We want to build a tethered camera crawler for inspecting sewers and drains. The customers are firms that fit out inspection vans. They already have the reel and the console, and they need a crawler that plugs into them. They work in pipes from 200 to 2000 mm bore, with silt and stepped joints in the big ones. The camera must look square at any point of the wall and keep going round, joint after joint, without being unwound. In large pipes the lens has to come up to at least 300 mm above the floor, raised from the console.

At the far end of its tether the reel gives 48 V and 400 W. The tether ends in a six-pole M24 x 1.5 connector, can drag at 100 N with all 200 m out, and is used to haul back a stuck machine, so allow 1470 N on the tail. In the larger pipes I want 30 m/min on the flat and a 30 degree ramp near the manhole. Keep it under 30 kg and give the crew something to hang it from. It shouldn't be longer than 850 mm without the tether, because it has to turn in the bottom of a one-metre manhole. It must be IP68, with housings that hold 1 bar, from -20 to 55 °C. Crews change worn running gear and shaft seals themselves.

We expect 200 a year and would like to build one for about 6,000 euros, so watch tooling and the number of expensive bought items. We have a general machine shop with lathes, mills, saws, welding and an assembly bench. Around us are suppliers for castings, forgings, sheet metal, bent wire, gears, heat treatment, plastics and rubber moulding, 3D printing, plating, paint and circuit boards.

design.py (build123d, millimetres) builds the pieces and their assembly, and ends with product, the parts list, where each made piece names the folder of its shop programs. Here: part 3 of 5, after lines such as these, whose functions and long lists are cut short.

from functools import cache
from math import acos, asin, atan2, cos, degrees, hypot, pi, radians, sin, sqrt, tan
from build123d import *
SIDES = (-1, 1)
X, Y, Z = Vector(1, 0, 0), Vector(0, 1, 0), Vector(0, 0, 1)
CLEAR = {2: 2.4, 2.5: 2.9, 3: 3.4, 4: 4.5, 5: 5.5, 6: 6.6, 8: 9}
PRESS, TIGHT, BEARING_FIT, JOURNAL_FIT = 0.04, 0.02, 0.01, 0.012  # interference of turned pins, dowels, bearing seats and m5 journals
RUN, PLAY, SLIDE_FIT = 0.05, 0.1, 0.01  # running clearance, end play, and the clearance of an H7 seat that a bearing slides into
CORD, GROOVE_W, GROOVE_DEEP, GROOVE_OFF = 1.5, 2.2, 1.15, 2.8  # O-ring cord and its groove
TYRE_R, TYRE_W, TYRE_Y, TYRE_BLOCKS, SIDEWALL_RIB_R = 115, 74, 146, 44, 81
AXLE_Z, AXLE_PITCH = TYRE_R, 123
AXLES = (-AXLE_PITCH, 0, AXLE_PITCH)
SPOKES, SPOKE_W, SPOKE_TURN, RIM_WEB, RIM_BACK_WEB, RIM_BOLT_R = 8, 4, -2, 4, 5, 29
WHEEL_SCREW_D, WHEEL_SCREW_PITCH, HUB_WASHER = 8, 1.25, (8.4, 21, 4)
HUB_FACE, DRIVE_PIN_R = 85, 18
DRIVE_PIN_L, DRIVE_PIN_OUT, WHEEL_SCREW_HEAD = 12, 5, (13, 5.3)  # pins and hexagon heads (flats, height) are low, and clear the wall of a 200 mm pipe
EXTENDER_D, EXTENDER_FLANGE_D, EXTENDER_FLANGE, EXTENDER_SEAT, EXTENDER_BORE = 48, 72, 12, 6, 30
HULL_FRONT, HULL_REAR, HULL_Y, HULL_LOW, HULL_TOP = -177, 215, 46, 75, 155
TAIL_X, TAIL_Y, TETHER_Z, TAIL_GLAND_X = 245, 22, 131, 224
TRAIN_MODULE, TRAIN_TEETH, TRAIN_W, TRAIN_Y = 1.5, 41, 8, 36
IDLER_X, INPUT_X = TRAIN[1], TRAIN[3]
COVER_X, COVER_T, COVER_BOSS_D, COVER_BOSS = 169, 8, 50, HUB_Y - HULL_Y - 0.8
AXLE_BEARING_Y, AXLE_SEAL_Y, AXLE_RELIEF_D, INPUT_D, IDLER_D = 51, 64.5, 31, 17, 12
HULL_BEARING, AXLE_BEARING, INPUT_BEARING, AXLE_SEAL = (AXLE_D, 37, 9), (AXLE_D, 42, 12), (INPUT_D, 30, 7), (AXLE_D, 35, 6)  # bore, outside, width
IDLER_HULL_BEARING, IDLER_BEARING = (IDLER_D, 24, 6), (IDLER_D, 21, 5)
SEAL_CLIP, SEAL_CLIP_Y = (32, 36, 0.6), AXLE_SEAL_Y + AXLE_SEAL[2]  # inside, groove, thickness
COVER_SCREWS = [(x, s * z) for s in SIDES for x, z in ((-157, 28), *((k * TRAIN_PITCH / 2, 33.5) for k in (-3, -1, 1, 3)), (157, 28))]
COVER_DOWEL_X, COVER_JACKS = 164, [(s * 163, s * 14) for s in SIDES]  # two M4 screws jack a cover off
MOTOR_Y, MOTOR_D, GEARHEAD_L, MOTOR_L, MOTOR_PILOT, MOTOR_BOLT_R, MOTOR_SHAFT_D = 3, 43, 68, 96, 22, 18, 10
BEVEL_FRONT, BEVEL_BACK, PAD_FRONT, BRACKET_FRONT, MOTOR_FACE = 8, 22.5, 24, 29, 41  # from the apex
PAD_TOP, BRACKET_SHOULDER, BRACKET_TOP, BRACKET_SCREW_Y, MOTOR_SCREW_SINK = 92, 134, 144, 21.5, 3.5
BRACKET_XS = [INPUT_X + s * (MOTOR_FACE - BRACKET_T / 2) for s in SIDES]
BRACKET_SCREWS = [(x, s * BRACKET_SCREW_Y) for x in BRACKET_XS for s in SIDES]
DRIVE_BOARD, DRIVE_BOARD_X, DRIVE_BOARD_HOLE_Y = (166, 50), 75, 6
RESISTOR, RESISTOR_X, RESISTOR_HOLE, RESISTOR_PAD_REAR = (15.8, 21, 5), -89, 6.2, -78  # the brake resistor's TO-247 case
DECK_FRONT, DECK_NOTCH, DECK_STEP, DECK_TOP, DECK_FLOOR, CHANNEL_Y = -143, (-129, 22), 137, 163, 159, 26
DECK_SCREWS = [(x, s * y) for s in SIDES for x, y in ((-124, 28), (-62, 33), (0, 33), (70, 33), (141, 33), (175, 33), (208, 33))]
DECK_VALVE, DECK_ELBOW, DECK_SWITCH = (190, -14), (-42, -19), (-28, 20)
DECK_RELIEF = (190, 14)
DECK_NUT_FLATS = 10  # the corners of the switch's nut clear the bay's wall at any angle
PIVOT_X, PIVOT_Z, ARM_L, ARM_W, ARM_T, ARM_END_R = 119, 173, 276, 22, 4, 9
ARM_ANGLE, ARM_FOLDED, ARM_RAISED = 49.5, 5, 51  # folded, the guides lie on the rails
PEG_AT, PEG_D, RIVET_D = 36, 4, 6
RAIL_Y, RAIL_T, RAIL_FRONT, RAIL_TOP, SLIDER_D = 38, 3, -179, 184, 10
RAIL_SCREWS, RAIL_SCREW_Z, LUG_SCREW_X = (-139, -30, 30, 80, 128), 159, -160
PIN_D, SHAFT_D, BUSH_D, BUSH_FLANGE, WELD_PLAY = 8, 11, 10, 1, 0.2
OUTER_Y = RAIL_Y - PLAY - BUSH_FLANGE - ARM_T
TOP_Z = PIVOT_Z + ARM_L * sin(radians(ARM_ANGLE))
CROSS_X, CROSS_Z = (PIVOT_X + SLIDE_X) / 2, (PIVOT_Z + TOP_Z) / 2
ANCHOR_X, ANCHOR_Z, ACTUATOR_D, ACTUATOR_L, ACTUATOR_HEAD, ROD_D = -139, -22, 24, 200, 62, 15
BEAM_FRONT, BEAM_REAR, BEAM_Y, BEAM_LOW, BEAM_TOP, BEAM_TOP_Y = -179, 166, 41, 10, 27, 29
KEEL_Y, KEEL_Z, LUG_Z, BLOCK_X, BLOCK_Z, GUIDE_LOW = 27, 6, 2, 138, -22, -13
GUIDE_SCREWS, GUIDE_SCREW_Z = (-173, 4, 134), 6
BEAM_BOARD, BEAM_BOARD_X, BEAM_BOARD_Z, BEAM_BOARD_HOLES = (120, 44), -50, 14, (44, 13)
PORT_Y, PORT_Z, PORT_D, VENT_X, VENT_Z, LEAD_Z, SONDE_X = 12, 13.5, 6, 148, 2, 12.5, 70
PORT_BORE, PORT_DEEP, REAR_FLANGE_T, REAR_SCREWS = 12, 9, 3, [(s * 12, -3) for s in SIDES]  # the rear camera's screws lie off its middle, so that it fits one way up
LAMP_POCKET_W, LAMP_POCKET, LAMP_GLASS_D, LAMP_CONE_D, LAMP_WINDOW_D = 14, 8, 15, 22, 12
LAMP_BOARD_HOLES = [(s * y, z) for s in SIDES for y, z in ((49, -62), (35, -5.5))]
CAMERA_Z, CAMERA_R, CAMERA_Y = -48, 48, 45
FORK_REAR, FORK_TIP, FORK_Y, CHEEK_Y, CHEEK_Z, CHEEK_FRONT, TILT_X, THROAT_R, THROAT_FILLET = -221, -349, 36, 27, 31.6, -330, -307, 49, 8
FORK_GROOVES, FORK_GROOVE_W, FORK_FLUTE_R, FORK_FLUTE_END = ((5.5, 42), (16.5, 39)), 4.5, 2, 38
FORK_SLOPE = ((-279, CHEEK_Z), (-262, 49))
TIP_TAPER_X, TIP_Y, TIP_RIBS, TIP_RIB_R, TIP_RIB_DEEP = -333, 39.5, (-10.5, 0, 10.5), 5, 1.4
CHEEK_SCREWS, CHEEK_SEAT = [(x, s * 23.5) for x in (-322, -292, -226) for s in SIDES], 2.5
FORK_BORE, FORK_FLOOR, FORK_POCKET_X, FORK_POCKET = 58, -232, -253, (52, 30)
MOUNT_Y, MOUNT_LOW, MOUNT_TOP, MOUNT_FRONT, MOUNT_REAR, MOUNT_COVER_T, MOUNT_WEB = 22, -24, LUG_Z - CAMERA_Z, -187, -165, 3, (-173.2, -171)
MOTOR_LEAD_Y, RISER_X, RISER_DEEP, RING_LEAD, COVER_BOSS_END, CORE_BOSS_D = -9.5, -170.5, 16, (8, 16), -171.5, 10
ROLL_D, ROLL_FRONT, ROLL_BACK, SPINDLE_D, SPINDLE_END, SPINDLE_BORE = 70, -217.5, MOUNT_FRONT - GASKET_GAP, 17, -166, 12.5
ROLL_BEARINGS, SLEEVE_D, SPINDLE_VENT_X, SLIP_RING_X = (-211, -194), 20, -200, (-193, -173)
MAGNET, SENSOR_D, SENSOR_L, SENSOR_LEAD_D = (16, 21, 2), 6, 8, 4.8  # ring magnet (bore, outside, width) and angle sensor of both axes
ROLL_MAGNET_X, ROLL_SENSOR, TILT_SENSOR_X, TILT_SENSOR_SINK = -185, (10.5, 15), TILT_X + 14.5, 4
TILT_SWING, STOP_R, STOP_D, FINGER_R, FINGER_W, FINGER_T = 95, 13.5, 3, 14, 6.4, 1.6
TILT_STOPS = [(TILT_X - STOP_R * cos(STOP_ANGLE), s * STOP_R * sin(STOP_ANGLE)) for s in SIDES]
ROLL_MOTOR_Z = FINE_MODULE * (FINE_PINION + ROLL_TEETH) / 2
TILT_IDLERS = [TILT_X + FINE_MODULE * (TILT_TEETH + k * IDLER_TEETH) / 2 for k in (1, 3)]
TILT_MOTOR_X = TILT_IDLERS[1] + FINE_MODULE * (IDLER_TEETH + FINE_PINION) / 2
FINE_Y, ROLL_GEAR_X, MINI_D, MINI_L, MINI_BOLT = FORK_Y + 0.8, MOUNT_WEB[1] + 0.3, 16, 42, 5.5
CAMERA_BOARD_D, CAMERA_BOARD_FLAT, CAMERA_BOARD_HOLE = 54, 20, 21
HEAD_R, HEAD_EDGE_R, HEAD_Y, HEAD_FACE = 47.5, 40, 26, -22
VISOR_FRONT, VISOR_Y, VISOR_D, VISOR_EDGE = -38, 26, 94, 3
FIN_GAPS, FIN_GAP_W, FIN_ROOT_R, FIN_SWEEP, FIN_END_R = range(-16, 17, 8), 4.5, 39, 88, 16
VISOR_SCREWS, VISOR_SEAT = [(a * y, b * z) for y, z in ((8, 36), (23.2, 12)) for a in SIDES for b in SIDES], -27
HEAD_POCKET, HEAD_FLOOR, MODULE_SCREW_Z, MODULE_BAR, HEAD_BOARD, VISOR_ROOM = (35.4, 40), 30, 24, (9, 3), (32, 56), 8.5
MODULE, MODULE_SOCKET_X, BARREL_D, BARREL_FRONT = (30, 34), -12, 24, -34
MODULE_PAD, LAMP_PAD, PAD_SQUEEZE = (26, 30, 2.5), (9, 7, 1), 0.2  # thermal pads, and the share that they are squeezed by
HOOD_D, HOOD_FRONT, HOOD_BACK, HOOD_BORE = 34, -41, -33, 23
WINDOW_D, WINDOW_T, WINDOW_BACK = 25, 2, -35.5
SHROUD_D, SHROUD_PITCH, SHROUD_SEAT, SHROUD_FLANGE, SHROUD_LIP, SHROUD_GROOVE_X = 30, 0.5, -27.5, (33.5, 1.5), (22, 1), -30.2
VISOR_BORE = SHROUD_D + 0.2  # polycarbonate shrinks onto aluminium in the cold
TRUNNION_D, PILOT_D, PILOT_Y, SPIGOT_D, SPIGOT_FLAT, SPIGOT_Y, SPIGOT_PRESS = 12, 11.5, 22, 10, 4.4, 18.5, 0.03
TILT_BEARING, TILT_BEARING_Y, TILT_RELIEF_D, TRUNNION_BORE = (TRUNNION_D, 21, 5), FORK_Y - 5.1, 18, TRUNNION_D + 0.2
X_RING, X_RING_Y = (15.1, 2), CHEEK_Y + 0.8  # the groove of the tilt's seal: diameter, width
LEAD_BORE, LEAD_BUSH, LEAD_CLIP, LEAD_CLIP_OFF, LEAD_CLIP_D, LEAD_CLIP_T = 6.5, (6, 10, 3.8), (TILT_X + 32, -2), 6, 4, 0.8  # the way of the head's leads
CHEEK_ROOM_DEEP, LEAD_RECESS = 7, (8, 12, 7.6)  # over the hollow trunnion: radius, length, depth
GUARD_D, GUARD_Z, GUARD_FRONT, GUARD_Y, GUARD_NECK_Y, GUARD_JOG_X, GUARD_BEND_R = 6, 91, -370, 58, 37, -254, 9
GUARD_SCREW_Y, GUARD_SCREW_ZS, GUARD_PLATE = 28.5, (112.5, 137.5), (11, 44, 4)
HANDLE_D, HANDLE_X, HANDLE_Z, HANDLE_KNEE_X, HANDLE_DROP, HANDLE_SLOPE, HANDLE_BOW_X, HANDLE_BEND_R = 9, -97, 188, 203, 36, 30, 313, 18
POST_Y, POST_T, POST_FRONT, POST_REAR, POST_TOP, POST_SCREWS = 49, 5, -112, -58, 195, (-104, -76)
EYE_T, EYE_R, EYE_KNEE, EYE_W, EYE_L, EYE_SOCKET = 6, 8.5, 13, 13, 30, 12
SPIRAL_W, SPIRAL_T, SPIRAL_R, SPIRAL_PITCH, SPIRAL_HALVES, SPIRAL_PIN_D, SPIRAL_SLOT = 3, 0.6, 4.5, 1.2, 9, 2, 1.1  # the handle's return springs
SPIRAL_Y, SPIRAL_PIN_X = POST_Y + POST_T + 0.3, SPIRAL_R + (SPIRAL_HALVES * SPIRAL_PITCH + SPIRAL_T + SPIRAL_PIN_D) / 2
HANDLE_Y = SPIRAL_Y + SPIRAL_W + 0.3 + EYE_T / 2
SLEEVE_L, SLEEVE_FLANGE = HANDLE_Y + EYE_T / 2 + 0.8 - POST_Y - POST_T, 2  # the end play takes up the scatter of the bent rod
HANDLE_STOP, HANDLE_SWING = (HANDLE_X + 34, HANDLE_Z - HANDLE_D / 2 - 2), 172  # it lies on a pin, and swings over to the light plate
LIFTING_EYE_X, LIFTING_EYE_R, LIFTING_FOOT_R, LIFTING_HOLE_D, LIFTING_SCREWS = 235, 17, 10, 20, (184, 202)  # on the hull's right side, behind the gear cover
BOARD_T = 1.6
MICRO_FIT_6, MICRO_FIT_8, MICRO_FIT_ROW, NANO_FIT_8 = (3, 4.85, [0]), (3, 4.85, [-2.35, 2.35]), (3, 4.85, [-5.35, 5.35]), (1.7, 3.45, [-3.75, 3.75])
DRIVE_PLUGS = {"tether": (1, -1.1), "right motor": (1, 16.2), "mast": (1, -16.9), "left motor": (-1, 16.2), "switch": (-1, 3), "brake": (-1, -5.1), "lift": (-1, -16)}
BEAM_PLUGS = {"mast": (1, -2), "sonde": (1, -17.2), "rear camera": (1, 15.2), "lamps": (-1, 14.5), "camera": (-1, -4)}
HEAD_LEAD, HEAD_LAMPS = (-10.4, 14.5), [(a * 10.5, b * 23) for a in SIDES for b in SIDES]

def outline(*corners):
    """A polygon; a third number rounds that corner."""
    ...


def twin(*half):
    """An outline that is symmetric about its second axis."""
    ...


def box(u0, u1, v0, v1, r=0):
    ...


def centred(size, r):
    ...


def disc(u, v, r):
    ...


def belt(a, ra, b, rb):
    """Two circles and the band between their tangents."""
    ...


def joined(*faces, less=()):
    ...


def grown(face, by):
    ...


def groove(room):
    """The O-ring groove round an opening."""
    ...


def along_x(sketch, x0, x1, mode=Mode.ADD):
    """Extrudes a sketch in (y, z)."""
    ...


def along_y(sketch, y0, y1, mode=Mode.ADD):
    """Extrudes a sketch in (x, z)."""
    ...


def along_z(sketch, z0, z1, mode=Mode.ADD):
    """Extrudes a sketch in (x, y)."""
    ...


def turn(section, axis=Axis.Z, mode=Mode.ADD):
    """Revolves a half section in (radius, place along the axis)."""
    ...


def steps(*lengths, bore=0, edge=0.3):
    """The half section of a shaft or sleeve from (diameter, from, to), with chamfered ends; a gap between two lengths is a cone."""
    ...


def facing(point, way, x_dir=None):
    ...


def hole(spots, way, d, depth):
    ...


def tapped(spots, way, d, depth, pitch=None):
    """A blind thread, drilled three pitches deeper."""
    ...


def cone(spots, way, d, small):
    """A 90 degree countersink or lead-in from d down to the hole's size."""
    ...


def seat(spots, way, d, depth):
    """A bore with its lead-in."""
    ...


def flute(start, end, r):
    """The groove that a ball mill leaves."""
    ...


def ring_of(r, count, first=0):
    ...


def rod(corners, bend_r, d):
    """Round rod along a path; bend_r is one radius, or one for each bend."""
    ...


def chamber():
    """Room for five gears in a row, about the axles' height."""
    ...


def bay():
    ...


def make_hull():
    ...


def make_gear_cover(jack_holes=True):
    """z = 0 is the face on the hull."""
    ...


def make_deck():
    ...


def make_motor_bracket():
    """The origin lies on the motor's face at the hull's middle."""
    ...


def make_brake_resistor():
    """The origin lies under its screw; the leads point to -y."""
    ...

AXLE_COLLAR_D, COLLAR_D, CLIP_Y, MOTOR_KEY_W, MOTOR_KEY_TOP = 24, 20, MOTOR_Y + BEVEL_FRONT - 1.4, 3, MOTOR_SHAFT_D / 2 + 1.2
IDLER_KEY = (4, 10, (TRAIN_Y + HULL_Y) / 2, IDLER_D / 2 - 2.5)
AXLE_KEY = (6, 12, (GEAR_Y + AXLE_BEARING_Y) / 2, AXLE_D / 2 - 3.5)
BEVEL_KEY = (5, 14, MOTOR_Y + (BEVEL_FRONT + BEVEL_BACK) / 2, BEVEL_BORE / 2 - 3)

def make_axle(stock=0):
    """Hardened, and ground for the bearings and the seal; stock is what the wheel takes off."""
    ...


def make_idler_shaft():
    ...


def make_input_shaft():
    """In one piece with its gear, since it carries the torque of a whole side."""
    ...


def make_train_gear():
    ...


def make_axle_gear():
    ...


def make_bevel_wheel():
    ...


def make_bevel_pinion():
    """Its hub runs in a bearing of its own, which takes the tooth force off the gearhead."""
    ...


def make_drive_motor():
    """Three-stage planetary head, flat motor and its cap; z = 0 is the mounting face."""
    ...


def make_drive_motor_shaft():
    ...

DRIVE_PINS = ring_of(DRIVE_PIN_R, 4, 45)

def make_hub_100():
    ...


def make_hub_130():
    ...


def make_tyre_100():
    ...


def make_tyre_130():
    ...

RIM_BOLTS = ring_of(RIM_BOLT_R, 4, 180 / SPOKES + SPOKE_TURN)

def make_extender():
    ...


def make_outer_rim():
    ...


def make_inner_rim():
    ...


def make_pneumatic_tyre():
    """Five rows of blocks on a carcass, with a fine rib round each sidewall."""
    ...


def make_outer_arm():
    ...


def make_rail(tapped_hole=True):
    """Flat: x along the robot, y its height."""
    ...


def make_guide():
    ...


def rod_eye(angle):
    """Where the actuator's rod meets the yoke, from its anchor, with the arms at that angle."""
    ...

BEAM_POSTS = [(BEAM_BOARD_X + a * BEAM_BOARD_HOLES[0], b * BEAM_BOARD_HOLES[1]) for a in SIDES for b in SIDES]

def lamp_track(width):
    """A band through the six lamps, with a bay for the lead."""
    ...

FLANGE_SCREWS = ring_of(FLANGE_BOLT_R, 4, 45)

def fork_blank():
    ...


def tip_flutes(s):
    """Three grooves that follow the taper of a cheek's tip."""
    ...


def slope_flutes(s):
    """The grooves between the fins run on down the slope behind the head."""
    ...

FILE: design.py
def make_fork():
    with BuildPart() as fork:
        add(fork_blank())
        for s in SIDES:
            along_z(outline((FORK_REAR, s * FORK_Y), (CHEEK_FRONT, s * FORK_Y), (CHEEK_FRONT, s * CAMERA_Y), (TIP_TAPER_X, s * CAMERA_Y), (FORK_TIP, s * TIP_Y),
                            (FORK_TIP, s * 50), (FORK_REAR, s * 50)), -CAMERA_R, CAMERA_R, Mode.SUBTRACT)
            foot, crest = [(x, s * z) for x, z in FORK_SLOPE]
            along_y(outline((FORK_TIP, s * 20), (FORK_TIP + 8, s * CHEEK_Z), (*foot, 8.5), crest, (FORK_TIP, crest[1])), -CAMERA_R, CAMERA_R, Mode.SUBTRACT)
            for y, floor in FORK_GROOVES:
                along_z(joined(*[box(-280, FORK_REAR, t * y - FORK_GROOVE_W / 2, t * y + FORK_GROOVE_W / 2) for t in SIDES]), s * floor, s * 50, Mode.SUBTRACT)
            for start, end in tip_flutes(s):
                flute(start, end, TIP_RIB_R)
            for start, end in slope_flutes(s):
                flute(start, end, FORK_FLUTE_R)
        turn(outline((0, -CHEEK_Y), (THROAT_R, -CHEEK_Y, THROAT_FILLET), (THROAT_R, CHEEK_Y, THROAT_FILLET), (0, CHEEK_Y)), Axis((TILT_X, 0, 0), Y), Mode.SUBTRACT)
        along_y(box(FORK_TIP, TILT_X, -CAMERA_R, CAMERA_R), -CHEEK_Y, CHEEK_Y, Mode.SUBTRACT)
        along_x(box(*[s * size / 2 for size in FORK_POCKET for s in SIDES], 4.5), FORK_POCKET_X, FORK_FLOOR, Mode.SUBTRACT)
        for s in SIDES:
            inward = Y * -s
            axis = [(TILT_X, s * FORK_Y, 0)]
            seat(axis, inward, TILT_BEARING[1] - BEARING_FIT, FORK_Y - TILT_BEARING_Y)  # bearings 6801
            hole(axis, inward, TILT_RELIEF_D, FORK_Y - TILT_BEARING_Y + 0.3)
            hole(axis, inward, TRUNNION_BORE, FORK_Y - CHEEK_Y)
            hole([(TILT_X, s * X_RING_Y, 0)], -inward, *X_RING)  # a closed groove, so that pressure from either side leaves the seal in place
            hole([(TILT_MOTOR_X, s * FORK_Y, 0)], inward, 6 if s < 0 else MINI_D + 0.5, FORK_Y - FORK_POCKET[0] / 2)  # the motor's pilot, and its way in
            hole([(x, s * FORK_Y, z) for x, z in CHEEK_SCREWS[:4]], inward, 3, FORK_Y - CHEEK_Y)
            tapped([(x, s * FORK_Y, z) for x, z in CHEEK_SCREWS[4:]], inward, 3, 6.3)
        hole([(x, -FORK_Y, 0) for x in TILT_IDLERS], Y, 3, 6)
        hole([(x, FORK_Y, z) for x, z in TILT_STOPS], -Y, STOP_D, 6)
        hole([(TILT_SENSOR_X, FORK_Y, 0)], -Y, SENSOR_D, TILT_SENSOR_SINK)
        tapped([(LEAD_CLIP[0], FORK_Y, LEAD_CLIP[1])], -Y, 2.5, 5)
        hole([(TILT_MOTOR_X, -FORK_Y, s * MINI_BOLT) for s in SIDES], Y, CLEAR[2], FORK_Y - FORK_POCKET[0] / 2)
        hole([(TILT_MOTOR_X, -FORK_Y, s * MINI_BOLT) for s in SIDES], Y, 4.2, 3)
        tapped([(FORK_REAR, y, z) for y, z in FLANGE_SCREWS], -X, 3, 6)
        tapped([(FORK_FLOOR, 0, s * CAMERA_BOARD_HOLE) for s in SIDES], -X, 2.5, 5.5)
    return fork.part


def cheek_room():
    return box(TILT_X - 15, TILT_MOTOR_X + 10, -15, 15, 6)


def make_cheek_cover():
    """z = 0 is the face on the fork."""
    thick = CAMERA_Y - FORK_Y
    with BuildPart() as cover:
        along_x(twin((CHEEK_Z, 0), (CHEEK_Z, 0.6), (CHEEK_Z - (thick - 0.6) / tan(radians(30)), thick)), CHEEK_FRONT + 0.2, FORK_REAR - 1)
        along_z(cheek_room(), 0, CHEEK_ROOM_DEEP, Mode.SUBTRACT)
        r, long, deep = LEAD_RECESS
        along_z(belt((TILT_X, 0), r, (TILT_X + long, 0), r), 0, deep, Mode.SUBTRACT)
        along_z(groove(cheek_room()), 0, GROOVE_DEEP, Mode.SUBTRACT)
        hole([(x, y, thick) for x, y in CHEEK_SCREWS], -Z, CLEAR[3], thick)
        hole([(x, y, thick) for x, y in CHEEK_SCREWS], -Z, 6.5, thick - CHEEK_SEAT)
    return cover.part


def head_blank():
    """The origin lies on the tilt axis."""
    with BuildPart() as blank:
        with BuildSketch():
            with BuildLine():
                ThreePointArc((HEAD_EDGE_R, -HEAD_Y), (HEAD_R, 0), (HEAD_EDGE_R, HEAD_Y))
                Polyline((HEAD_EDGE_R, HEAD_Y), (0, HEAD_Y), (0, -HEAD_Y), (HEAD_EDGE_R, -HEAD_Y))
            make_face()
        revolve(axis=Axis.Y)
        hole([(0, -HEAD_Y, 0)], Y, 2 * SPIGOT_FLAT - 0.1, 2 * HEAD_Y)
        for s in SIDES:
            seat([(0, s * HEAD_Y, 0)], Y * -s, PILOT_D, HEAD_Y - PILOT_Y)
    return blank.part


MODULE_BACK = HEAD_FLOOR - MODULE_PAD[2] * (1 - PAD_SQUEEZE)
LAMP_PAD_X, LAMP_PAD_Z = HEAD_FACE + LAMP_PAD[2] * (1 - PAD_SQUEEZE), (HEAD_POCKET[1] + LAMP_PAD[1]) / 2 + 0.5


def spigot_hole():
    return joined(disc(0, 0, SPIGOT_D / 2), less=[box(SPIGOT_FLAT, SPIGOT_D, -SPIGOT_D, SPIGOT_D)])


def make_head(broached=True):
    """Thermal pads lead the heat of the zoom module into its floor, and that of the lamps into its face."""
    with BuildPart() as head:
        add(head_blank())
        if broached:
            along_y(spigot_hole(), -HEAD_Y, HEAD_Y, Mode.SUBTRACT)
        along_y(box(-HEAD_R, HEAD_FACE, -HEAD_R, HEAD_R), -HEAD_Y, HEAD_Y, Mode.SUBTRACT)
        with BuildSketch(mode=Mode.PRIVATE) as gap:
            with BuildLine():
                sweep_line = CenterArc((0, 0), FIN_ROOT_R + FIN_END_R, -FIN_SWEEP, 2 * FIN_SWEEP, mode=Mode.PRIVATE)
            SlotArc(sweep_line, 2 * FIN_END_R)
        for y in FIN_GAPS:
            along_y(gap.sketch, y - FIN_GAP_W / 2, y + FIN_GAP_W / 2, Mode.SUBTRACT)
        along_x(box(*[s * size / 2 for size in HEAD_POCKET for s in SIDES], 5.5), HEAD_FACE, HEAD_FLOOR, Mode.SUBTRACT)
        along_x(centred((MODULE_BAR[0] + 1, 2 * MODULE_SCREW_Z + 8), 3.5), HEAD_FACE, HEAD_FACE + MODULE_BAR[1], Mode.SUBTRACT)
        along_x(visor_room(), HEAD_FACE, LAMP_PAD_X, Mode.SUBTRACT)
        along_x(groove(visor_room()), HEAD_FACE, HEAD_FACE + GROOVE_DEEP, Mode.SUBTRACT)
        tapped([(HEAD_FACE + MODULE_BAR[1], 0, s * MODULE_SCREW_Z) for s in SIDES], X, 2.5, 6.5)
        tapped([(HEAD_FACE, y, z) for y, z in VISOR_SCREWS], X, 2.5, 6)
    return head.part


def visor_room():
    return centred([size + 2 for size in HEAD_BOARD], 6)


def make_visor():
    """Eight screws draw it down onto the head, over an O-ring."""
    with BuildPart() as visor:
        along_x(twin((12, -40), (VISOR_Y, -33), (VISOR_Y, 33), (12, 40)), VISOR_FRONT, HEAD_FACE)
        turn(steps((VISOR_D, -VISOR_Y, VISOR_Y), edge=VISOR_EDGE), Axis.Y, Mode.INTERSECT)  # its corners pass the fork's throat
        along_x(visor_room(), SHROUD_SEAT, HEAD_FACE, Mode.SUBTRACT)
        y, z = HEAD_BOARD[0] / 2 - 5, HEAD_LAMPS[-1][1]
        along_x(joined(*[belt((-y, s * z), 6, (y, s * z), 6) for s in SIDES]), HEAD_FACE - VISOR_ROOM, HEAD_FACE, Mode.SUBTRACT)  # for the collimators
        seat([(SHROUD_SEAT, 0, 0)], -X, VISOR_BORE, SHROUD_SEAT - VISOR_FRONT)
        hole([(VISOR_FRONT, 0, 0)], X, HOOD_D, HOOD_BACK - VISOR_FRONT)
        hole([(VISOR_FRONT, y, z) for y, z in VISOR_SCREWS], X, CLEAR[2.5], HEAD_FACE - VISOR_FRONT)
        along_x(joined(*[belt((y, z), 3.25, (2 * y, z) if abs(y) > abs(z) else (y, 2 * z), 3.25) for y, z in VISOR_SCREWS]), VISOR_FRONT, VISOR_SEAT, Mode.SUBTRACT)
    return visor.part


# The shroud goes through the visor from inside, and the hood screws onto it, M30 x 0.5. The window lies between their lips.
HOOD_LIP = WINDOW_BACK - WINDOW_T - RUN
HOOD_THREAD, SHROUD_THREAD = (HOOD_BACK, HOOD_LIP + 1.2), (HOOD_LIP + 1.6, SHROUD_GROOVE_X - 1)


def lens_hood_blank():
    with BuildPart() as blank:
        turn(steps((HOOD_D - 0.3, HOOD_FRONT, HOOD_BACK), bore=HOOD_BORE, edge=0.5), Axis.X)
        cone([(HOOD_FRONT, 0, 0)], X, HOOD_BORE + 6, HOOD_BORE)
        hole([(HOOD_BACK, 0, 0)], -X, SHROUD_D - SHROUD_PITCH, HOOD_BACK - HOOD_LIP)
    return blank.part


def make_lens_hood():
    with BuildPart() as hood:
        add(lens_hood_blank())
        hole([(HOOD_BACK, 0, 0)], -X, SHROUD_D, HOOD_THREAD[0] - HOOD_THREAD[1])
    return hood.part


def make_lens_shroud():
    """A black tube round the lens, which keeps the lamps' light from it. One O-ring seals it in the visor, and one the window's edge."""
    nose, near, far, back = HOOD_LIP + PLAY, SHROUD_GROOVE_X - 1, SHROUD_GROOVE_X + 1, SHROUD_SEAT + SHROUD_FLANGE[1]
    with BuildPart() as shroud:
        turn(steps((SHROUD_D - 0.7, nose, HOOD_THREAD[1]), (SHROUD_D, SHROUD_THREAD[0], near), (VISOR_BORE - 2 * GROOVE_DEEP, near, far), (SHROUD_D, far, SHROUD_SEAT),
                   (SHROUD_FLANGE[0], SHROUD_SEAT, back), bore=SHROUD_LIP[0], edge=0.2), Axis.X)
        seat([(nose, 0, 0)], X, WINDOW_D + 2 * GROOVE_DEEP, WINDOW_BACK - nose)
        hole([(back, 0, 0)], -X, BARREL_D + 1, back - WINDOW_BACK - SHROUD_LIP[1])
    return shroud.part


def make_zoom_module():
    with BuildPart() as module:
        along_x(centred(MODULE, 2), HEAD_FACE + MODULE_BAR[1], MODULE_BACK)
        along_x(centred((MODULE_BAR[0], 2 * MODULE_SCREW_Z + 7), 3.5), HEAD_FACE, HEAD_FACE + MODULE_BAR[1])
        along_x(box(MODULE[0] / 2, MODULE[0] / 2 + 2.2, -6, 3), MODULE_SOCKET_X - 5, MODULE_SOCKET_X)  # its socket
        turn(steps((BARREL_D, BARREL_FRONT, HEAD_FACE + MODULE_BAR[1] + 2), edge=1), Axis.X)
        hole([(BARREL_FRONT, 0, 0)], X, 18, 1)
        hole([(HEAD_FACE, 0, s * MODULE_SCREW_Z) for s in SIDES], X, CLEAR[2.5], MODULE_BAR[1])
    return module.part


def thermal_pad(wide, high, thick):
    with BuildPart() as pad:
        along_z(centred((wide, high), 1), 0, thick)
    return pad.part


def make_camera_motor():
    """A five-stage head and a short motor. z = 0 is the mounting face; the shaft points to +z."""
    with BuildPart() as motor:
        turn(steps((MINI_D, -MINI_L, -25), (MINI_D - 0.6, -25, -24.5), (MINI_D, -24.5, 0), (6 - RUN, 0, 1.5), edge=0.3))
        hole([(0, 0, 1.5)], -Z, 3.1, 7)
        hole([(s * MINI_BOLT, 0, 0) for s in SIDES], -Z, 2, 5)
    return motor.part


def pin(d, start, end):
    with BuildPart() as part:
        turn(steps((d, start, end), edge=min(0.1 * d, 0.5)))
    return part.part


def make_slip_ring():
    with BuildPart() as capsule:
        turn(steps((SPINDLE_BORE - PLAY, *SLIP_RING_X)))
        hole([(0, 0, SLIP_RING_X[1])], -Z, 5.1, 10)
    return capsule.part


# Guard and handle

def mirrored_path(*half):
    return [*[(x, -y, z) for x, y, z in half], *reversed(half)]


GUARD_X = HULL_FRONT - GUARD_D / 2
GUARD_PATH = mirrored_path((GUARD_X, GUARD_NECK_Y, GUARD_SCREW_ZS[1] + 6), (GUARD_X, GUARD_NECK_Y, GUARD_Z), (GUARD_JOG_X + GUARD_Y - GUARD_NECK_Y, GUARD_NECK_Y, GUARD_Z),
                           (GUARD_JOG_X, GUARD_Y, GUARD_Z), (GUARD_FRONT, GUARD_Y, GUARD_Z))
HANDLE_PATH = mirrored_path((HANDLE_X + EYE_L - EYE_SOCKET, HANDLE_Y, HANDLE_Z), (HANDLE_KNEE_X, HANDLE_Y, HANDLE_Z),
                            (HANDLE_KNEE_X + HANDLE_DROP / tan(radians(HANDLE_SLOPE)), HANDLE_Y, HANDLE_Z - HANDLE_DROP), (HANDLE_BOW_X + HANDLE_Y, HANDLE_Y, HANDLE_Z - HANDLE_DROP))
HANDLE_BENDS = [HANDLE_BEND_R] * 2 + [HANDLE_Y] * 2 + [HANDLE_BEND_R] * 2


def make_guard():
    """Cold-drawn rod. It fends off pipe walls and is no handle: a hard knock bends it and spares the camera."""
    with BuildPart() as guard:
        rod(GUARD_PATH, GUARD_BEND_R, GUARD_D)
    return guard.part


def make_guard_plate():
    wide, high, thick = GUARD_PLATE
    with BuildPart() as plate:
        along_z(box(-wide / 2, wide / 2, -high / 2, high / 2, 2), 0, thick)
        hole([(0, s * (GUARD_SCREW_ZS[1] - GUARD_SCREW_ZS[0]) / 2, 0) for s in SIDES], Z, CLEAR[5], thick)
    return plate.part


def make_handle():
    """Cold-drawn rod."""
    with BuildPart() as handle:
        rod(HANDLE_PATH, HANDLE_BENDS, HANDLE_D)
    return handle.part

def make_handle_eye(pin_hole=True):
    """The rod is welded into the fork."""
    with BuildPart() as eye:
        blade = outline((0, -EYE_R), (EYE_KNEE, -EYE_R, 10), (EYE_L, -EYE_W / 2), (EYE_L, EYE_W / 2), (EYE_KNEE, EYE_R, 10), (0, EYE_R))
        along_z(joined(blade, disc(0, 0, EYE_R), less=[box(EYE_L - EYE_SOCKET, EYE_L, -HANDLE_D / 2, HANDLE_D / 2)]), -EYE_T / 2, EYE_T / 2)
        hole([(0, 0, -EYE_T / 2)], Z, PIN_D, EYE_T)
        if pin_hole:
            hole([(SPIRAL_PIN_X, 0, -EYE_T / 2)], Z, SPIRAL_PIN_D, EYE_T)
    return eye.part


def make_lifting_eye():
    """Flat: x along the robot, y its height. The crawler hangs from it, nose down, when the lift is up."""
    with BuildPart() as eye:
        along_z(belt((LIFTING_SCREWS[0], AXLE_Z), LIFTING_FOOT_R, (LIFTING_EYE_X, AXLE_Z), LIFTING_EYE_R), 0, EYE_T)
        hole([(x, AXLE_Z, 0) for x in LIFTING_SCREWS], Z, CLEAR[5], EYE_T)
        hole([(LIFTING_EYE_X, AXLE_Z, 0)], Z, LIFTING_HOLE_D, EYE_T)
    return eye.part


def handle_sleeve_blank():
    with BuildPart() as blank:
        turn(steps((PIN_D - RUN, 0, SLEEVE_L), (15, SLEEVE_L, SLEEVE_L + SLEEVE_FLANGE), bore=5.2, edge=0.3))
    return blank.part


def make_handle_sleeve():
    """The slot takes the spring's tang; the sleeve is turned to preload it, and clamped."""
    with BuildPart() as sleeve:
        add(handle_sleeve_blank())
        along_z(box(-PIN_D, 0, -SPIRAL_SLOT / 2, SPIRAL_SLOT / 2), 0, SPIRAL_W + 0.6, Mode.SUBTRACT)
    return sleeve.part


def make_handle_spring():
    """A spiral of half turns, with a tang for the sleeve and a hook for the eye's pin. Two give 0.22 N m with the handle upright."""
    def half_turn(start, end, side):
        centre, r = (start + end) / 2, abs(end - start) / 2
        return joined(disc(centre, 0, r + SPIRAL_T / 2), less=[disc(centre, 0, r - SPIRAL_T / 2), box(centre - 2 * r, centre + 2 * r, 0, -2 * r * side)])

    crossings = [(-1) ** (k + 1) * (SPIRAL_R + k * SPIRAL_PITCH / 2) for k in range(SPIRAL_HALVES + 1)]
    with BuildPart() as spring:
        turns = [half_turn(a, b, (-1) ** (k + 1)) for k, (a, b) in enumerate(zip(crossings, crossings[1:]))]
        tang = box(crossings[0] - SPIRAL_T / 2, -2.8, -SPIRAL_SLOT / 2, SPIRAL_T - SPIRAL_SLOT / 2)
        along_z(joined(*turns, tang, half_turn(crossings[-1], 2 * SPIRAL_PIN_X - crossings[-1], 1)), 0, SPIRAL_W)
    return spring.part


def handle_post(s):
    outside = POST_Y + POST_T
    with BuildPart() as post:
        along_y(outline((POST_FRONT, HULL_TOP), (POST_REAR, HULL_TOP), (POST_REAR, POST_TOP - 4, 3), (HANDLE_X + 14, POST_TOP, 8), (POST_FRONT, POST_TOP, 6)), s * (RAIL_Y + RAIL_T), s * outside)
        along_y(box(POST_FRONT, POST_REAR, DECK_TOP + 1, POST_TOP), s * RAIL_Y, s * POST_Y, Mode.SUBTRACT)  # the slider's washer passes here
        hole([(x, s * outside, RAIL_SCREW_Z) for x in POST_SCREWS], Y * -s, CLEAR[4], outside - RAIL_Y)
        hole([(HANDLE_X, s * outside, HANDLE_Z)], Y * -s, 5, POST_T)
        hole([(HANDLE_STOP[0], s * outside, HANDLE_STOP[1])], Y * -s, 4, POST_T)
    return post.part


def make_left_handle_post():
    return handle_post(-1)


def make_right_handle_post():
    return handle_post(1)



def board(shape, holes, d):
    with BuildPart() as part:
        along_z(joined(shape, less=[disc(x, y, d / 2) for x, y in holes]), 0, BOARD_T)
    return part.part


def socket_pegs(size, plugs, sockets):
    return [disc(plugs[name][0] * (size[0] / 2 - back), plugs[name][1] + off, d / 2) for name, (d, back, offs) in sockets.items() for off in offs]


def make_drive_board():
    """The tether's socket is of another series than the motors' beside it, so that neither plug fits the other's place."""
    pegs = socket_pegs(DRIVE_BOARD, DRIVE_PLUGS, {"tether": NANO_FIT_8, "mast": MICRO_FIT_6, "lift": MICRO_FIT_6, "left motor": MICRO_FIT_8, "right motor": MICRO_FIT_8})
    return board(joined(centred(DRIVE_BOARD, 2), less=pegs), [(x - DRIVE_BOARD_X, s * DRIVE_BOARD_HOLE_Y) for x in BRACKET_XS for s in SIDES], 3.2)


def make_beam_board():
    """Its Micro-Fit has a single row, and stands 7 high under the lid when mated."""
    return board(joined(centred(BEAM_BOARD, 2), less=socket_pegs(BEAM_BOARD, BEAM_PLUGS, {"mast": MICRO_FIT_ROW})), [(x - BEAM_BOARD_X, y) for x, y in BEAM_POSTS], 2.7)


def make_camera_board():
    return board(joined(disc(0, 0, CAMERA_BOARD_D / 2), less=[box(CAMERA_BOARD_FLAT, CAMERA_BOARD_D, -CAMERA_BOARD_D, CAMERA_BOARD_D)]), [(0, s * CAMERA_BOARD_HOLE) for s in SIDES], 2.7)


def make_lamp_board():
    """Six power LEDs at 0.5 A; about 1000 lm leave their collimators."""
    return board(lamp_track(LAMP_POCKET_W - 1), LAMP_BOARD_HOLES, 2.7)


def make_head_board():
    """Four LEDs of the 10 W class, run at 0.5 A, and dimmed when a thermistor beside them passes 65 C; about 650 lm leave their collimators."""
    return board(joined(centred(HEAD_BOARD, 5), less=[disc(0, 0, (BARREL_D + 1) / 2)]), [(0, s * MODULE_SCREW_Z) for s in SIDES], 2.7)


# Standard parts

def screw(d, length, head, key, socket):
    with BuildPart() as part:
        turn(outline((0, -length), (0.38 * d, -length), (d / 2, 0.12 * d - length), *head, (0, head[-1][1])))
        along_z(outline(*ring_of(key / sqrt(3), 6)), head[-1][1] - socket, head[-1][1], Mode.SUBTRACT)
    return part.part


@cache
def cap_screw(d, length):
    r, key = {2: (1.9, 1.5), 2.5: (2.25, 2), 3: (2.75, 2.5), 4: (3.5, 3), 5: (4.25, 4), 6: (5, 5), 8: (6.5, 6)}[d]
    return screw(d, length, [(d / 2, 0), (r, 0), (r, 0.9 * d), (0.91 * r, d)], key, 0.55 * d)


@cache
def button_screw(d, length):
    r, high = 0.95 * d, 0.55 * d
    return screw(d, length, [(d / 2, 0), (r, 0), (r, 0.15 * high), (0.85 * r, 0.52 * high), (0.45 * r, high)], {3: 2, 4: 2.5, 5: 3}[d], 0.65 * high)


@cache
def flat_screw(d, length):
    return screw(d, length, [(d / 2, -0.62 * d), (1.12 * d, 0)], {2: 1.3, 3: 2}[d], 0.4 * d)


def hex_screw(d, length, flats, high):
    with BuildPart() as part:
        along_z(outline(*ring_of(flats / sqrt(3), 6)), 0, high)
        turn(steps((1.2 * flats, 0, high), edge=0.1 * flats), mode=Mode.INTERSECT)
        turn(steps((d, -length, high / 2), edge=0.075 * d))
    return part.part


@cache
def ring(bore, outside, width):
    with BuildPart() as part:
        turn(box(bore / 2, outside / 2, 0, width))
    return part.part


def inner_ring(bore, outside, width):
    return ring(bore, bore + 0.32 * (outside - bore), width)


def outer_ring(bore, outside, width):
    return ring(bore + 0.32 * (outside - bore) + 0.6, outside, width)


def tolerance_ring(shaft, bore, width):
    return ring(shaft - TIGHT, bore + TIGHT, width)


def lip_seal(bore, outside, width):
    a, b = bore / 2, outside / 2
    with BuildPart() as seal:
        turn(outline((a, 0), (a + 0.9, 0), (a + 0.9, width - 1), (b - 0.9, width - 1), (b - 0.9, 0), (b, 0), (b, width), (a + 0.4, width), (a, 1)))
    return seal.part


def x_ring(bore, outside):
    """As it lies in its groove: four lobes, of which two run on the shaft. z = 0 is its middle."""
    a, b, half, waist = bore / 2 - 0.1, outside / 2 + 0.1, 0.89, 0.3
    middle = (a + b) / 2
    with BuildPart() as seal:
        turn(outline((a, -half), (middle, waist - half), (b, -half), (b - waist, 0), (b, half), (middle, half - waist), (a, half), (a + waist, 0)))
    return seal.part


def split_ring(inside, outside, thick):
    with BuildPart() as clip:
        along_z(joined(disc(0, 0, outside / 2), less=[disc(0, 0, inside / 2), box(0, outside, -2, 2)]), 0, thick)
    return clip.part


def cord_ring(room):
    """An O-ring as it lies in the groove round that opening."""
    path = grown(room, GROOVE_OFF).outer_wire()
    with BuildPart() as seal:
        sweep(Face(Wire.make_circle(CORD / 2, Plane(path @ 0, z_dir=path % 0))), path)
    return seal.part


def o_ring(bore):
    with BuildPart() as seal:
        Torus((bore + CORD) / 2, CORD / 2)
    return seal.part


def o_ring_in(bore):
    """Stretched a little onto the floor of its groove, in a bore of that size."""
    return o_ring(bore - 2 * GROOVE_DEEP - 0.2)


def key(width, length, place, floor):
    with BuildPart() as part:
        along_x(belt((0, place - (length - width) / 2), width / 2, (0, place + (length - width) / 2), width / 2), floor, floor + width)
    return part.part


def e_clip(groove_d, outside, thick):
    """DIN 6799, open toward +x."""
    with BuildPart() as clip:
        along_z(joined(disc(0, 0, outside / 2), less=[disc(0, 0, groove_d / 2), box(0, outside, -0.42 * groove_d, 0.42 * groove_d)]), 0, thick)
    return clip.part


def flanged_bush():
    with BuildPart() as bush:
        turn(steps((BUSH_D, 0, ARM_T), (15, ARM_T, ARM_T + BUSH_FLANGE), bore=PIN_D, edge=0.2))
    return bush.part


def fitting(thread, length, flats, high, *above, bore=0):
    """A gland, valve or plug: thread below z = 0, a hexagon, and round steps above it."""
    with BuildPart() as part:
        turn(steps((thread, -length, 0.5), edge=0.5))
        along_z(outline(*ring_of(flats / sqrt(3), 6)), 0, high)
        if above:
            turn(steps(*above, edge=0.8))
        if bore:
            hole([(0, 0, -length)], Z, bore, 100)
    return part.part


def make_gland():
    return fitting(12, 7, 14, 3, (13, 2, 13), bore=6.5)


def make_fill_valve():
    return fitting(8, 8, 10, 2.5, (8.5, 2, 15))


def make_relief_valve():
    return fitting(12, 7.5, 14, 4)


REAR_GROOVE_Z = -4


def make_rear_camera():
    """z = 0 is the face of its flange; an O-ring seals its spigot."""
    spigot, near, far = PORT_BORE - RUN, REAR_GROOVE_Z + 1, REAR_GROOVE_Z - 1
    with BuildPart() as camera:
        turn(steps((spigot, -7, far), (PORT_BORE - 2 * GROOVE_DEEP, far, near), (spigot, near, 0), (17, 0, 11), edge=0.6))
        along_z(joined(*[belt((0, 0), 7, spot, 3.5) for spot in REAR_SCREWS]), 0, REAR_FLANGE_T)
        hole([(x, y, 0) for x, y in REAR_SCREWS], Z, CLEAR[3], REAR_FLANGE_T)
    return camera.part


def make_elbow_gland():
    with BuildPart() as elbow:
        turn(steps((8, -8, 1)))
        along_z(box(-5.5, 5.5, -5.5, 5.5, 1.5), 0, 10)
        turn(steps((9, 5, 15), edge=0.8), Axis((0, 0, 5), X))
        hole([(15, 0, 5)], -X, 5, 17)
        hole([(0, 0, -8)], Z, 5, 14)
    return elbow.part


def make_lift_switch():
    with BuildPart() as switch:
        turn(steps((8, -8, 1)))
        along_x(twin((5.5, 0), (5.5, 18, 5.4)), -5, 28)
        along_z(box(-8, 0, -5.5, 5.5, 1.5), 0, 3)
        turn(steps((7, -6.5, 0), edge=0.5), Axis((0, 0, 12.5), X))
    return switch.part


def lock_nut(d, flats):
    with BuildPart() as nut:
        along_z(joined(outline(*ring_of(flats / sqrt(3), 6)), less=[disc(0, 0, d / 2)]), -3, 0)
    return nut.part


def make_sonde():
    with BuildPart() as sonde:
        along_x(twin((7, 0), (7, 13, 5)), -30, 30)
    return sonde.part


def make_tether_socket():
    with BuildPart() as socket:
        turn(steps((24, -10, 0), (34, 0, 5), (26, 5, 20), edge=0.8))
    return socket.part


def make_tether_plug():
    with BuildPart() as plug:
        turn(steps((38, 5, 38), (30, 38, 50), (20, 50, 62), edge=1))
        hole([(0, 0, 5)], Z, 26, 15)
        hole([(0, 0, 62)], -Z, 16.2, 30)
    return plug.part


def make_spring_guard():
    coil = Edge.make_helix(9, 90, 11.25, center=(0, 0, 51.5))
    with BuildPart() as guard:
        sweep(Face(Wire.make_circle(1.25, Plane(coil @ 0, z_dir=coil % 0))), coil, is_frenet=True)
    return guard.part


# Where the links stand

def aside(s, x, y, z, x_dir=X):
    """On side s, with the piece's z pointing outward."""
    return facing((x, s * y, z), Y * s, x_dir)


def upright(y):
    """A flat piece in (x, z) whose thickness runs from y toward -y."""
    return facing((0, y, 0), -Y, X)


UP_FRONT = Vector(-cos(radians(ARM_ANGLE)), 0, sin(radians(ARM_ANGLE)))
DOWN_FRONT = Vector(UP_FRONT.X, 0, -UP_FRONT.Z)
PIVOT, TOP_PIVOT, CROSS = Vector(PIVOT_X, 0, PIVOT_Z), Vector(PIVOT_X, 0, TOP_Z), Vector(CROSS_X, 0, CROSS_Z)
PEG = PIVOT + UP_FRONT * PEG_AT
ANCHOR = Vector(ANCHOR_X, 0, TOP_Z + ANCHOR_Z)
ROD_EYE, ROD_WAY = ANCHOR + rod_eye(ARM_ANGLE), rod_eye(ARM_ANGLE).normalized()
ROLL_Z = TOP_Z + CAMERA_Z
ON_BEAM, ON_CAMERA, ON_HEAD = Pos(0, 0, TOP_Z), Pos(0, 0, ROLL_Z), Pos(TILT_X, 0, ROLL_Z)
ON_ACTUATOR = facing(ANCHOR, ROD_WAY.cross(Y), ROD_WAY)
AXLE_ENDS = [(s, x) for s in SIDES for x in AXLES]
CORNERS = [(s, x) for s, x in AXLE_ENDS if x]
INPUT_SEATS = [(s, INPUT_X, y) for s in SIDES for y in (TRAIN_Y - INPUT_BEARING[2], HULL_Y)]
DRIVES = [Pos(INPUT_X, 0, AXLE_Z) * Rot(0, 0, 90 - 90 * s) for s in SIDES]  # each motor lies along its +x
CHEEKS = [aside(s, 0, FORK_Y, ROLL_Z) for s in SIDES]
COVERS = [aside(s, 0, HULL_Y, AXLE_Z) for s in SIDES]
TILT_MOTOR = facing((TILT_MOTOR_X, -FORK_POCKET[0] / 2, ROLL_Z), -Y, Z)
ROLL_MOTOR = facing((MOUNT_WEB[0], 0, ROLL_Z + ROLL_MOTOR_Z), X, Y)
TAIL = facing((TAIL_X, 0, TETHER_Z), X)
REAR_PORT = facing((BEAM_REAR, PORT_Y, TOP_Z + PORT_Z), X, Y)
CORE_END = COVER_BOSS_END + 2.5


def wheel(s, x, y=0):
    return facing((x, s * y, AXLE_Z), Y * s, X)


def forward(x, y, z):
    return facing((x, y, z), -X, -Y)


def rearward(x, y, z):
    return facing((x, y, z), X, Y)


if __name__ == "__main__":
    def copies(piece, places):
        return [place * piece for place in places]

    assembly = Compound(children=[
        Location() * make_hull(),  # Hull-1
        Location() * make_deck(),  # Deck-1
        *copies(make_gear_cover(), COVERS),  # Gear cover
        *copies(cord_ring(chamber()), [at * Pos(0, 0, GROOVE_DEEP - CORD / 2) for at in COVERS]),  # Cover O-ring
        *copies(cap_screw(4, 12), [at * Pos(x, y, COVER_T - 4) for at in COVERS for x, y in COVER_SCREWS]),  # Cover screw
        *copies(pin(4, 0, 14), [at * Pos(s * COVER_DOWEL_X, 0, -7) for at in COVERS for s in SIDES]),  # Cover dowel
        Pos(0, 0, HULL_TOP + GROOVE_DEEP - CORD / 2) * cord_ring(bay()),  # Deck O-ring-1
        *copies(cap_screw(3, 10), [Pos(x, y, DECK_FLOOR) for x, y in DECK_SCREWS]),  # Deck screw
        *copies(make_fill_valve(), [Pos(*DECK_VALVE, DECK_FLOOR), facing((VENT_X, -PORT_Y, TOP_Z + BLOCK_Z), -Z)]),  # Fill valve
        Pos(*DECK_ELBOW, DECK_FLOOR) * make_elbow_gland(),  # Elbow gland-1
        Pos(*DECK_SWITCH, DECK_FLOOR) * make_lift_switch(),  # Lift switch-1
        *copies(lock_nut(8, DECK_NUT_FLATS), [Pos(x, y, HULL_TOP) for x, y in (DECK_VALVE, DECK_ELBOW, DECK_SWITCH)]),  # Deck nut
        *copies(make_relief_valve(), [Pos(*DECK_RELIEF, DECK_FLOOR), ON_BEAM * aside(-1, VENT_X, BEAM_Y, VENT_Z)]),  # Relief valve
        Pos(*DECK_RELIEF, HULL_TOP) * lock_nut(12, 15),  # Relief nut-1
        *copies(make_gland(), [Pos(TAIL_GLAND_X, 0, HULL_TOP), rearward(BEAM_REAR, -PORT_Y, TOP_Z + PORT_Z)]),  # Cable gland
        TAIL * make_tether_socket(),  # Tether socket-1
        TAIL * make_tether_plug(),  # Tether plug-1
        TAIL * make_spring_guard(),  # Tether guard-1
        Pos(DRIVE_BOARD_X, 0, BRACKET_TOP) * make_drive_board(),  # Drive board-1
        *copies(cap_screw(3, 8), [Pos(x, s * DRIVE_BOARD_HOLE_Y, BRACKET_TOP + BOARD_T) for x in BRACKET_XS for s in SIDES]),  # Drive board screw
        Pos(RESISTOR_X, 0, PAD_TOP) * make_brake_resistor(),  # Brake resistor-1
        Pos(RESISTOR_X, 0, PAD_TOP + RESISTOR[2]) * cap_screw(3, 10),  # Resistor screw-1

        *copies(make_motor_bracket(), [at * Pos(MOTOR_FACE, 0, 0) for at in DRIVES]),  # Motor bracket
        *copies(cap_screw(4, 50), [Pos(x, y, BRACKET_SHOULDER) for x, y in BRACKET_SCREWS]),  # Bracket screw
        *copies(make_drive_motor(), [at * rearward(MOTOR_FACE, MOTOR_Y, 0) for at in DRIVES]),  # Drive motor
        *copies(make_drive_motor_shaft(), [at * rearward(MOTOR_FACE, MOTOR_Y, 0) for at in DRIVES]),  # Drive motor shaft
        *copies(cap_screw(3, 16), [at * forward(BRACKET_FRONT + MOTOR_SCREW_SINK, MOTOR_Y + y, z) for at in DRIVES for y, z in ring_of(MOTOR_BOLT_R, 4, 45)]),  # Motor screw
        *copies(make_bevel_pinion(), [at * rearward(0, MOTOR_Y, 0) for at in DRIVES]),  # Bevel pinion
        *copies(outer_ring(17, 26, 5), [at * rearward(BRACKET_FRONT, MOTOR_Y, 0) for at in DRIVES]),  # Pinion bearing outer
        *copies(inner_ring(17, 26, 5), [at * rearward(BRACKET_FRONT, MOTOR_Y, 0) for at in DRIVES]),  # Pinion bearing inner
        *copies(make_bevel_wheel(), [wheel(s, INPUT_X, MOTOR_Y) for s in SIDES]),  # Bevel wheel
        *copies(key(*BEVEL_KEY), [wheel(s, INPUT_X) for s in SIDES]),  # Bevel key
        *copies(e_clip(12, 23, 1.3), [aside(s, INPUT_X, CLIP_Y + 0.03, AXLE_Z, -Z) for s in SIDES]),  # Bevel clip
        *copies(make_input_shaft(), [wheel(s, INPUT_X) for s in SIDES]),  # Input shaft
        *copies(make_idler_shaft(), [wheel(s, IDLER_X) for s in SIDES]),  # Idler shaft
        *copies(make_train_gear(), [wheel(s, IDLER_X) for s in SIDES]),  # Train gear
        *copies(key(*IDLER_KEY), [wheel(s, IDLER_X) for s in SIDES]),  # Gear key
        *copies(make_axle(), [wheel(*end) for end in AXLE_ENDS]),  # Axle
        *copies(make_axle_gear(), [wheel(*end) for end in AXLE_ENDS]),  # Axle gear
        *copies(key(*AXLE_KEY), [wheel(*end) for end in AXLE_ENDS]),  # Axle key
        *copies(outer_ring(*HULL_BEARING), [wheel(s, x, TRAIN_Y - HULL_BEARING[2]) for s, x in AXLE_ENDS]),  # Hull bearing outer
        *copies(inner_ring(*HULL_BEARING), [wheel(s, x, TRAIN_Y - HULL_BEARING[2]) for s, x in AXLE_ENDS]),  # Hull bearing inner
        *copies(outer_ring(*AXLE_BEARING), [wheel(s, x, AXLE_BEARING_Y) for s, x in AXLE_ENDS]),  # Axle bearing outer
        *copies(inner_ring(*AXLE_BEARING), [wheel(s, x, AXLE_BEARING_Y) for s, x in AXLE_ENDS]),  # Axle bearing inner
        *copies(outer_ring(*INPUT_BEARING), [wheel(*at) for at in INPUT_SEATS]),  # Input bearing outer
        *copies(inner_ring(*INPUT_BEARING), [wheel(*at) for at in INPUT_SEATS]),  # Input bearing inner
        *copies(outer_ring(*IDLER_HULL_BEARING), [wheel(s, IDLER_X, TRAIN_Y - IDLER_HULL_BEARING[2]) for s in SIDES]),  # Idler hull bearing outer
        *copies(inner_ring(*IDLER_HULL_BEARING), [wheel(s, IDLER_X, TRAIN_Y - IDLER_HULL_BEARING[2]) for s in SIDES]),  # Idler hull bearing inner
        *copies(outer_ring(*IDLER_BEARING), [wheel(s, IDLER_X, HULL_Y) for s in SIDES]),  # Idler bearing outer
        *copies(inner_ring(*IDLER_BEARING), [wheel(s, IDLER_X, HULL_Y) for s in SIDES]),  # Idler bearing inner
        *copies(lip_seal(*AXLE_SEAL), [wheel(s, x, AXLE_SEAL_Y) for s, x in AXLE_ENDS]),  # Axle seal
        *copies(split_ring(*SEAL_CLIP), [wheel(s, x, SEAL_CLIP_Y + PLAY / 2) for s, x in AXLE_ENDS]),  # Seal clip

        *copies(make_hub_100(), [wheel(s, 0) for s in SIDES]),  # Hub 100
        *copies(make_tyre_100(), [wheel(s, 0) for s in SIDES]),  # Tyre 100
        *copies(ring(*HUB_WASHER), [wheel(s, x, HUB_FACE + EXTENDER_SEAT * bool(x)) for s, x in AXLE_ENDS]),  # Hub washer
        *copies(hex_screw(WHEEL_SCREW_D, 20, *WHEEL_SCREW_HEAD), [wheel(s, x, HUB_FACE + EXTENDER_SEAT * bool(x) + HUB_WASHER[2]) for s, x in AXLE_ENDS]),  # Wheel screw
        *copies(make_hub_130(), [wheel(*corner) for corner in CORNERS]),  # Hub 130
        *copies(make_tyre_130(), [wheel(*corner) for corner in CORNERS]),  # Tyre 130
        *copies(pin(5, 0, DRIVE_PIN_L), [wheel(s, x, HUB_FACE + DRIVE_PIN_OUT - DRIVE_PIN_L) * Pos(*spot) for s, x in AXLE_ENDS for spot in DRIVE_PINS]),  # Drive pin
        *copies(make_extender(), [wheel(s, x, HUB_FACE) for s, x in CORNERS]),  # Extender
        *copies(make_inner_rim(), [wheel(s, x, TYRE_Y) * Rot(180, 0, 0) for s, x in CORNERS]),  # Inner rim
        *copies(make_outer_rim(), [wheel(s, x, TYRE_Y) for s, x in CORNERS]),  # Outer rim
        *copies(make_pneumatic_tyre(), [wheel(s, x, TYRE_Y) for s, x in CORNERS]),  # Pneumatic tyre
        *copies(cap_screw(6, 20), [wheel(s, x, TYRE_Y + RIM_WEB) * Pos(*spot) for s, x in CORNERS for spot in RIM_BOLTS]),  # Rim screw

        Location() * make_guard(),  # Guard-1
        *copies(make_guard_plate(), [forward(HULL_FRONT, s * GUARD_SCREW_Y, sum(GUARD_SCREW_ZS) / 2) for s in SIDES]),  # Guard plate
        *copies(cap_screw(5, 16), [forward(HULL_FRONT - GUARD_PLATE[2], s * GUARD_SCREW_Y, z) for s in SIDES for z in GUARD_SCREW_ZS]),  # Guard screw
        upright(HULL_Y + EYE_T) * make_lifting_eye(),  # Lifting eye-1
        *copies(cap_screw(5, 16), [aside(1, x, HULL_Y + EYE_T, AXLE_Z) for x in LIFTING_SCREWS]),  # Lifting eye screw
        Location() * make_left_handle_post(),  # Left handle post-1
        Location() * make_right_handle_post(),  # Right handle post-1
        *copies(button_screw(4, 22), [aside(s, x, POST_Y + POST_T, RAIL_SCREW_Z) for s in SIDES for x in POST_SCREWS]),  # Post screw
        *copies(pin(4, 0, 14), [aside(s, HANDLE_STOP[0], POST_Y, HANDLE_STOP[1]) for s in SIDES]),  # Handle stop
        Location() * make_handle(),  # Handle-1
        *copies(make_handle_eye(), [aside(s, HANDLE_X, HANDLE_Y, HANDLE_Z) for s in SIDES]),  # Handle eye
        *copies(make_handle_sleeve(), [aside(s, HANDLE_X, POST_Y + POST_T, HANDLE_Z) for s in SIDES]),  # Handle sleeve
        *copies(make_handle_spring(), [Pos(HANDLE_X, 0, HANDLE_Z) * upright(y) for y in (-SPIRAL_Y, SPIRAL_Y + SPIRAL_W)]),  # Handle spring
        *copies(pin(SPIRAL_PIN_D, 0, 8), [aside(s, HANDLE_X + SPIRAL_PIN_X, SPIRAL_Y + 0.2, HANDLE_Z) for s in SIDES]),  # Handle pin
        *copies(cap_screw(5, 18), [aside(s, HANDLE_X, POST_Y + POST_T + SLEEVE_L + SLEEVE_FLANGE, HANDLE_Z) for s in SIDES]),  # Handle screw

        *copies(make_rail(), [upright(-RAIL_Y), upright(RAIL_Y + RAIL_T)]),  # Rail
        *copies(button_screw(4, 8), [aside(s, x, RAIL_Y + RAIL_T, RAIL_SCREW_Z) for s in SIDES for x in RAIL_SCREWS]),  # Rail screw
        *copies(cap_screw(4, 5), [aside(s, LUG_SCREW_X, RAIL_Y + RAIL_T, RAIL_SCREW_Z) for s in SIDES]),  # Accessory screw
        *copies(make_guide(), [ON_BEAM * upright(-RAIL_Y), ON_BEAM * upright(RAIL_Y + RAIL_T)]),  # Guide
        *copies(button_screw(4, 10), [aside(s, x, RAIL_Y + RAIL_T, TOP_Z + GUIDE_SCREW_Z) for s in SIDES for x in GUIDE_SCREWS]),  # Guide screw
        *copies(make_outer_arm(), [aside(s, PIVOT_X, OUTER_Y, PIVOT_Z, UP_FRONT) for s in SIDES]),  # Outer arm
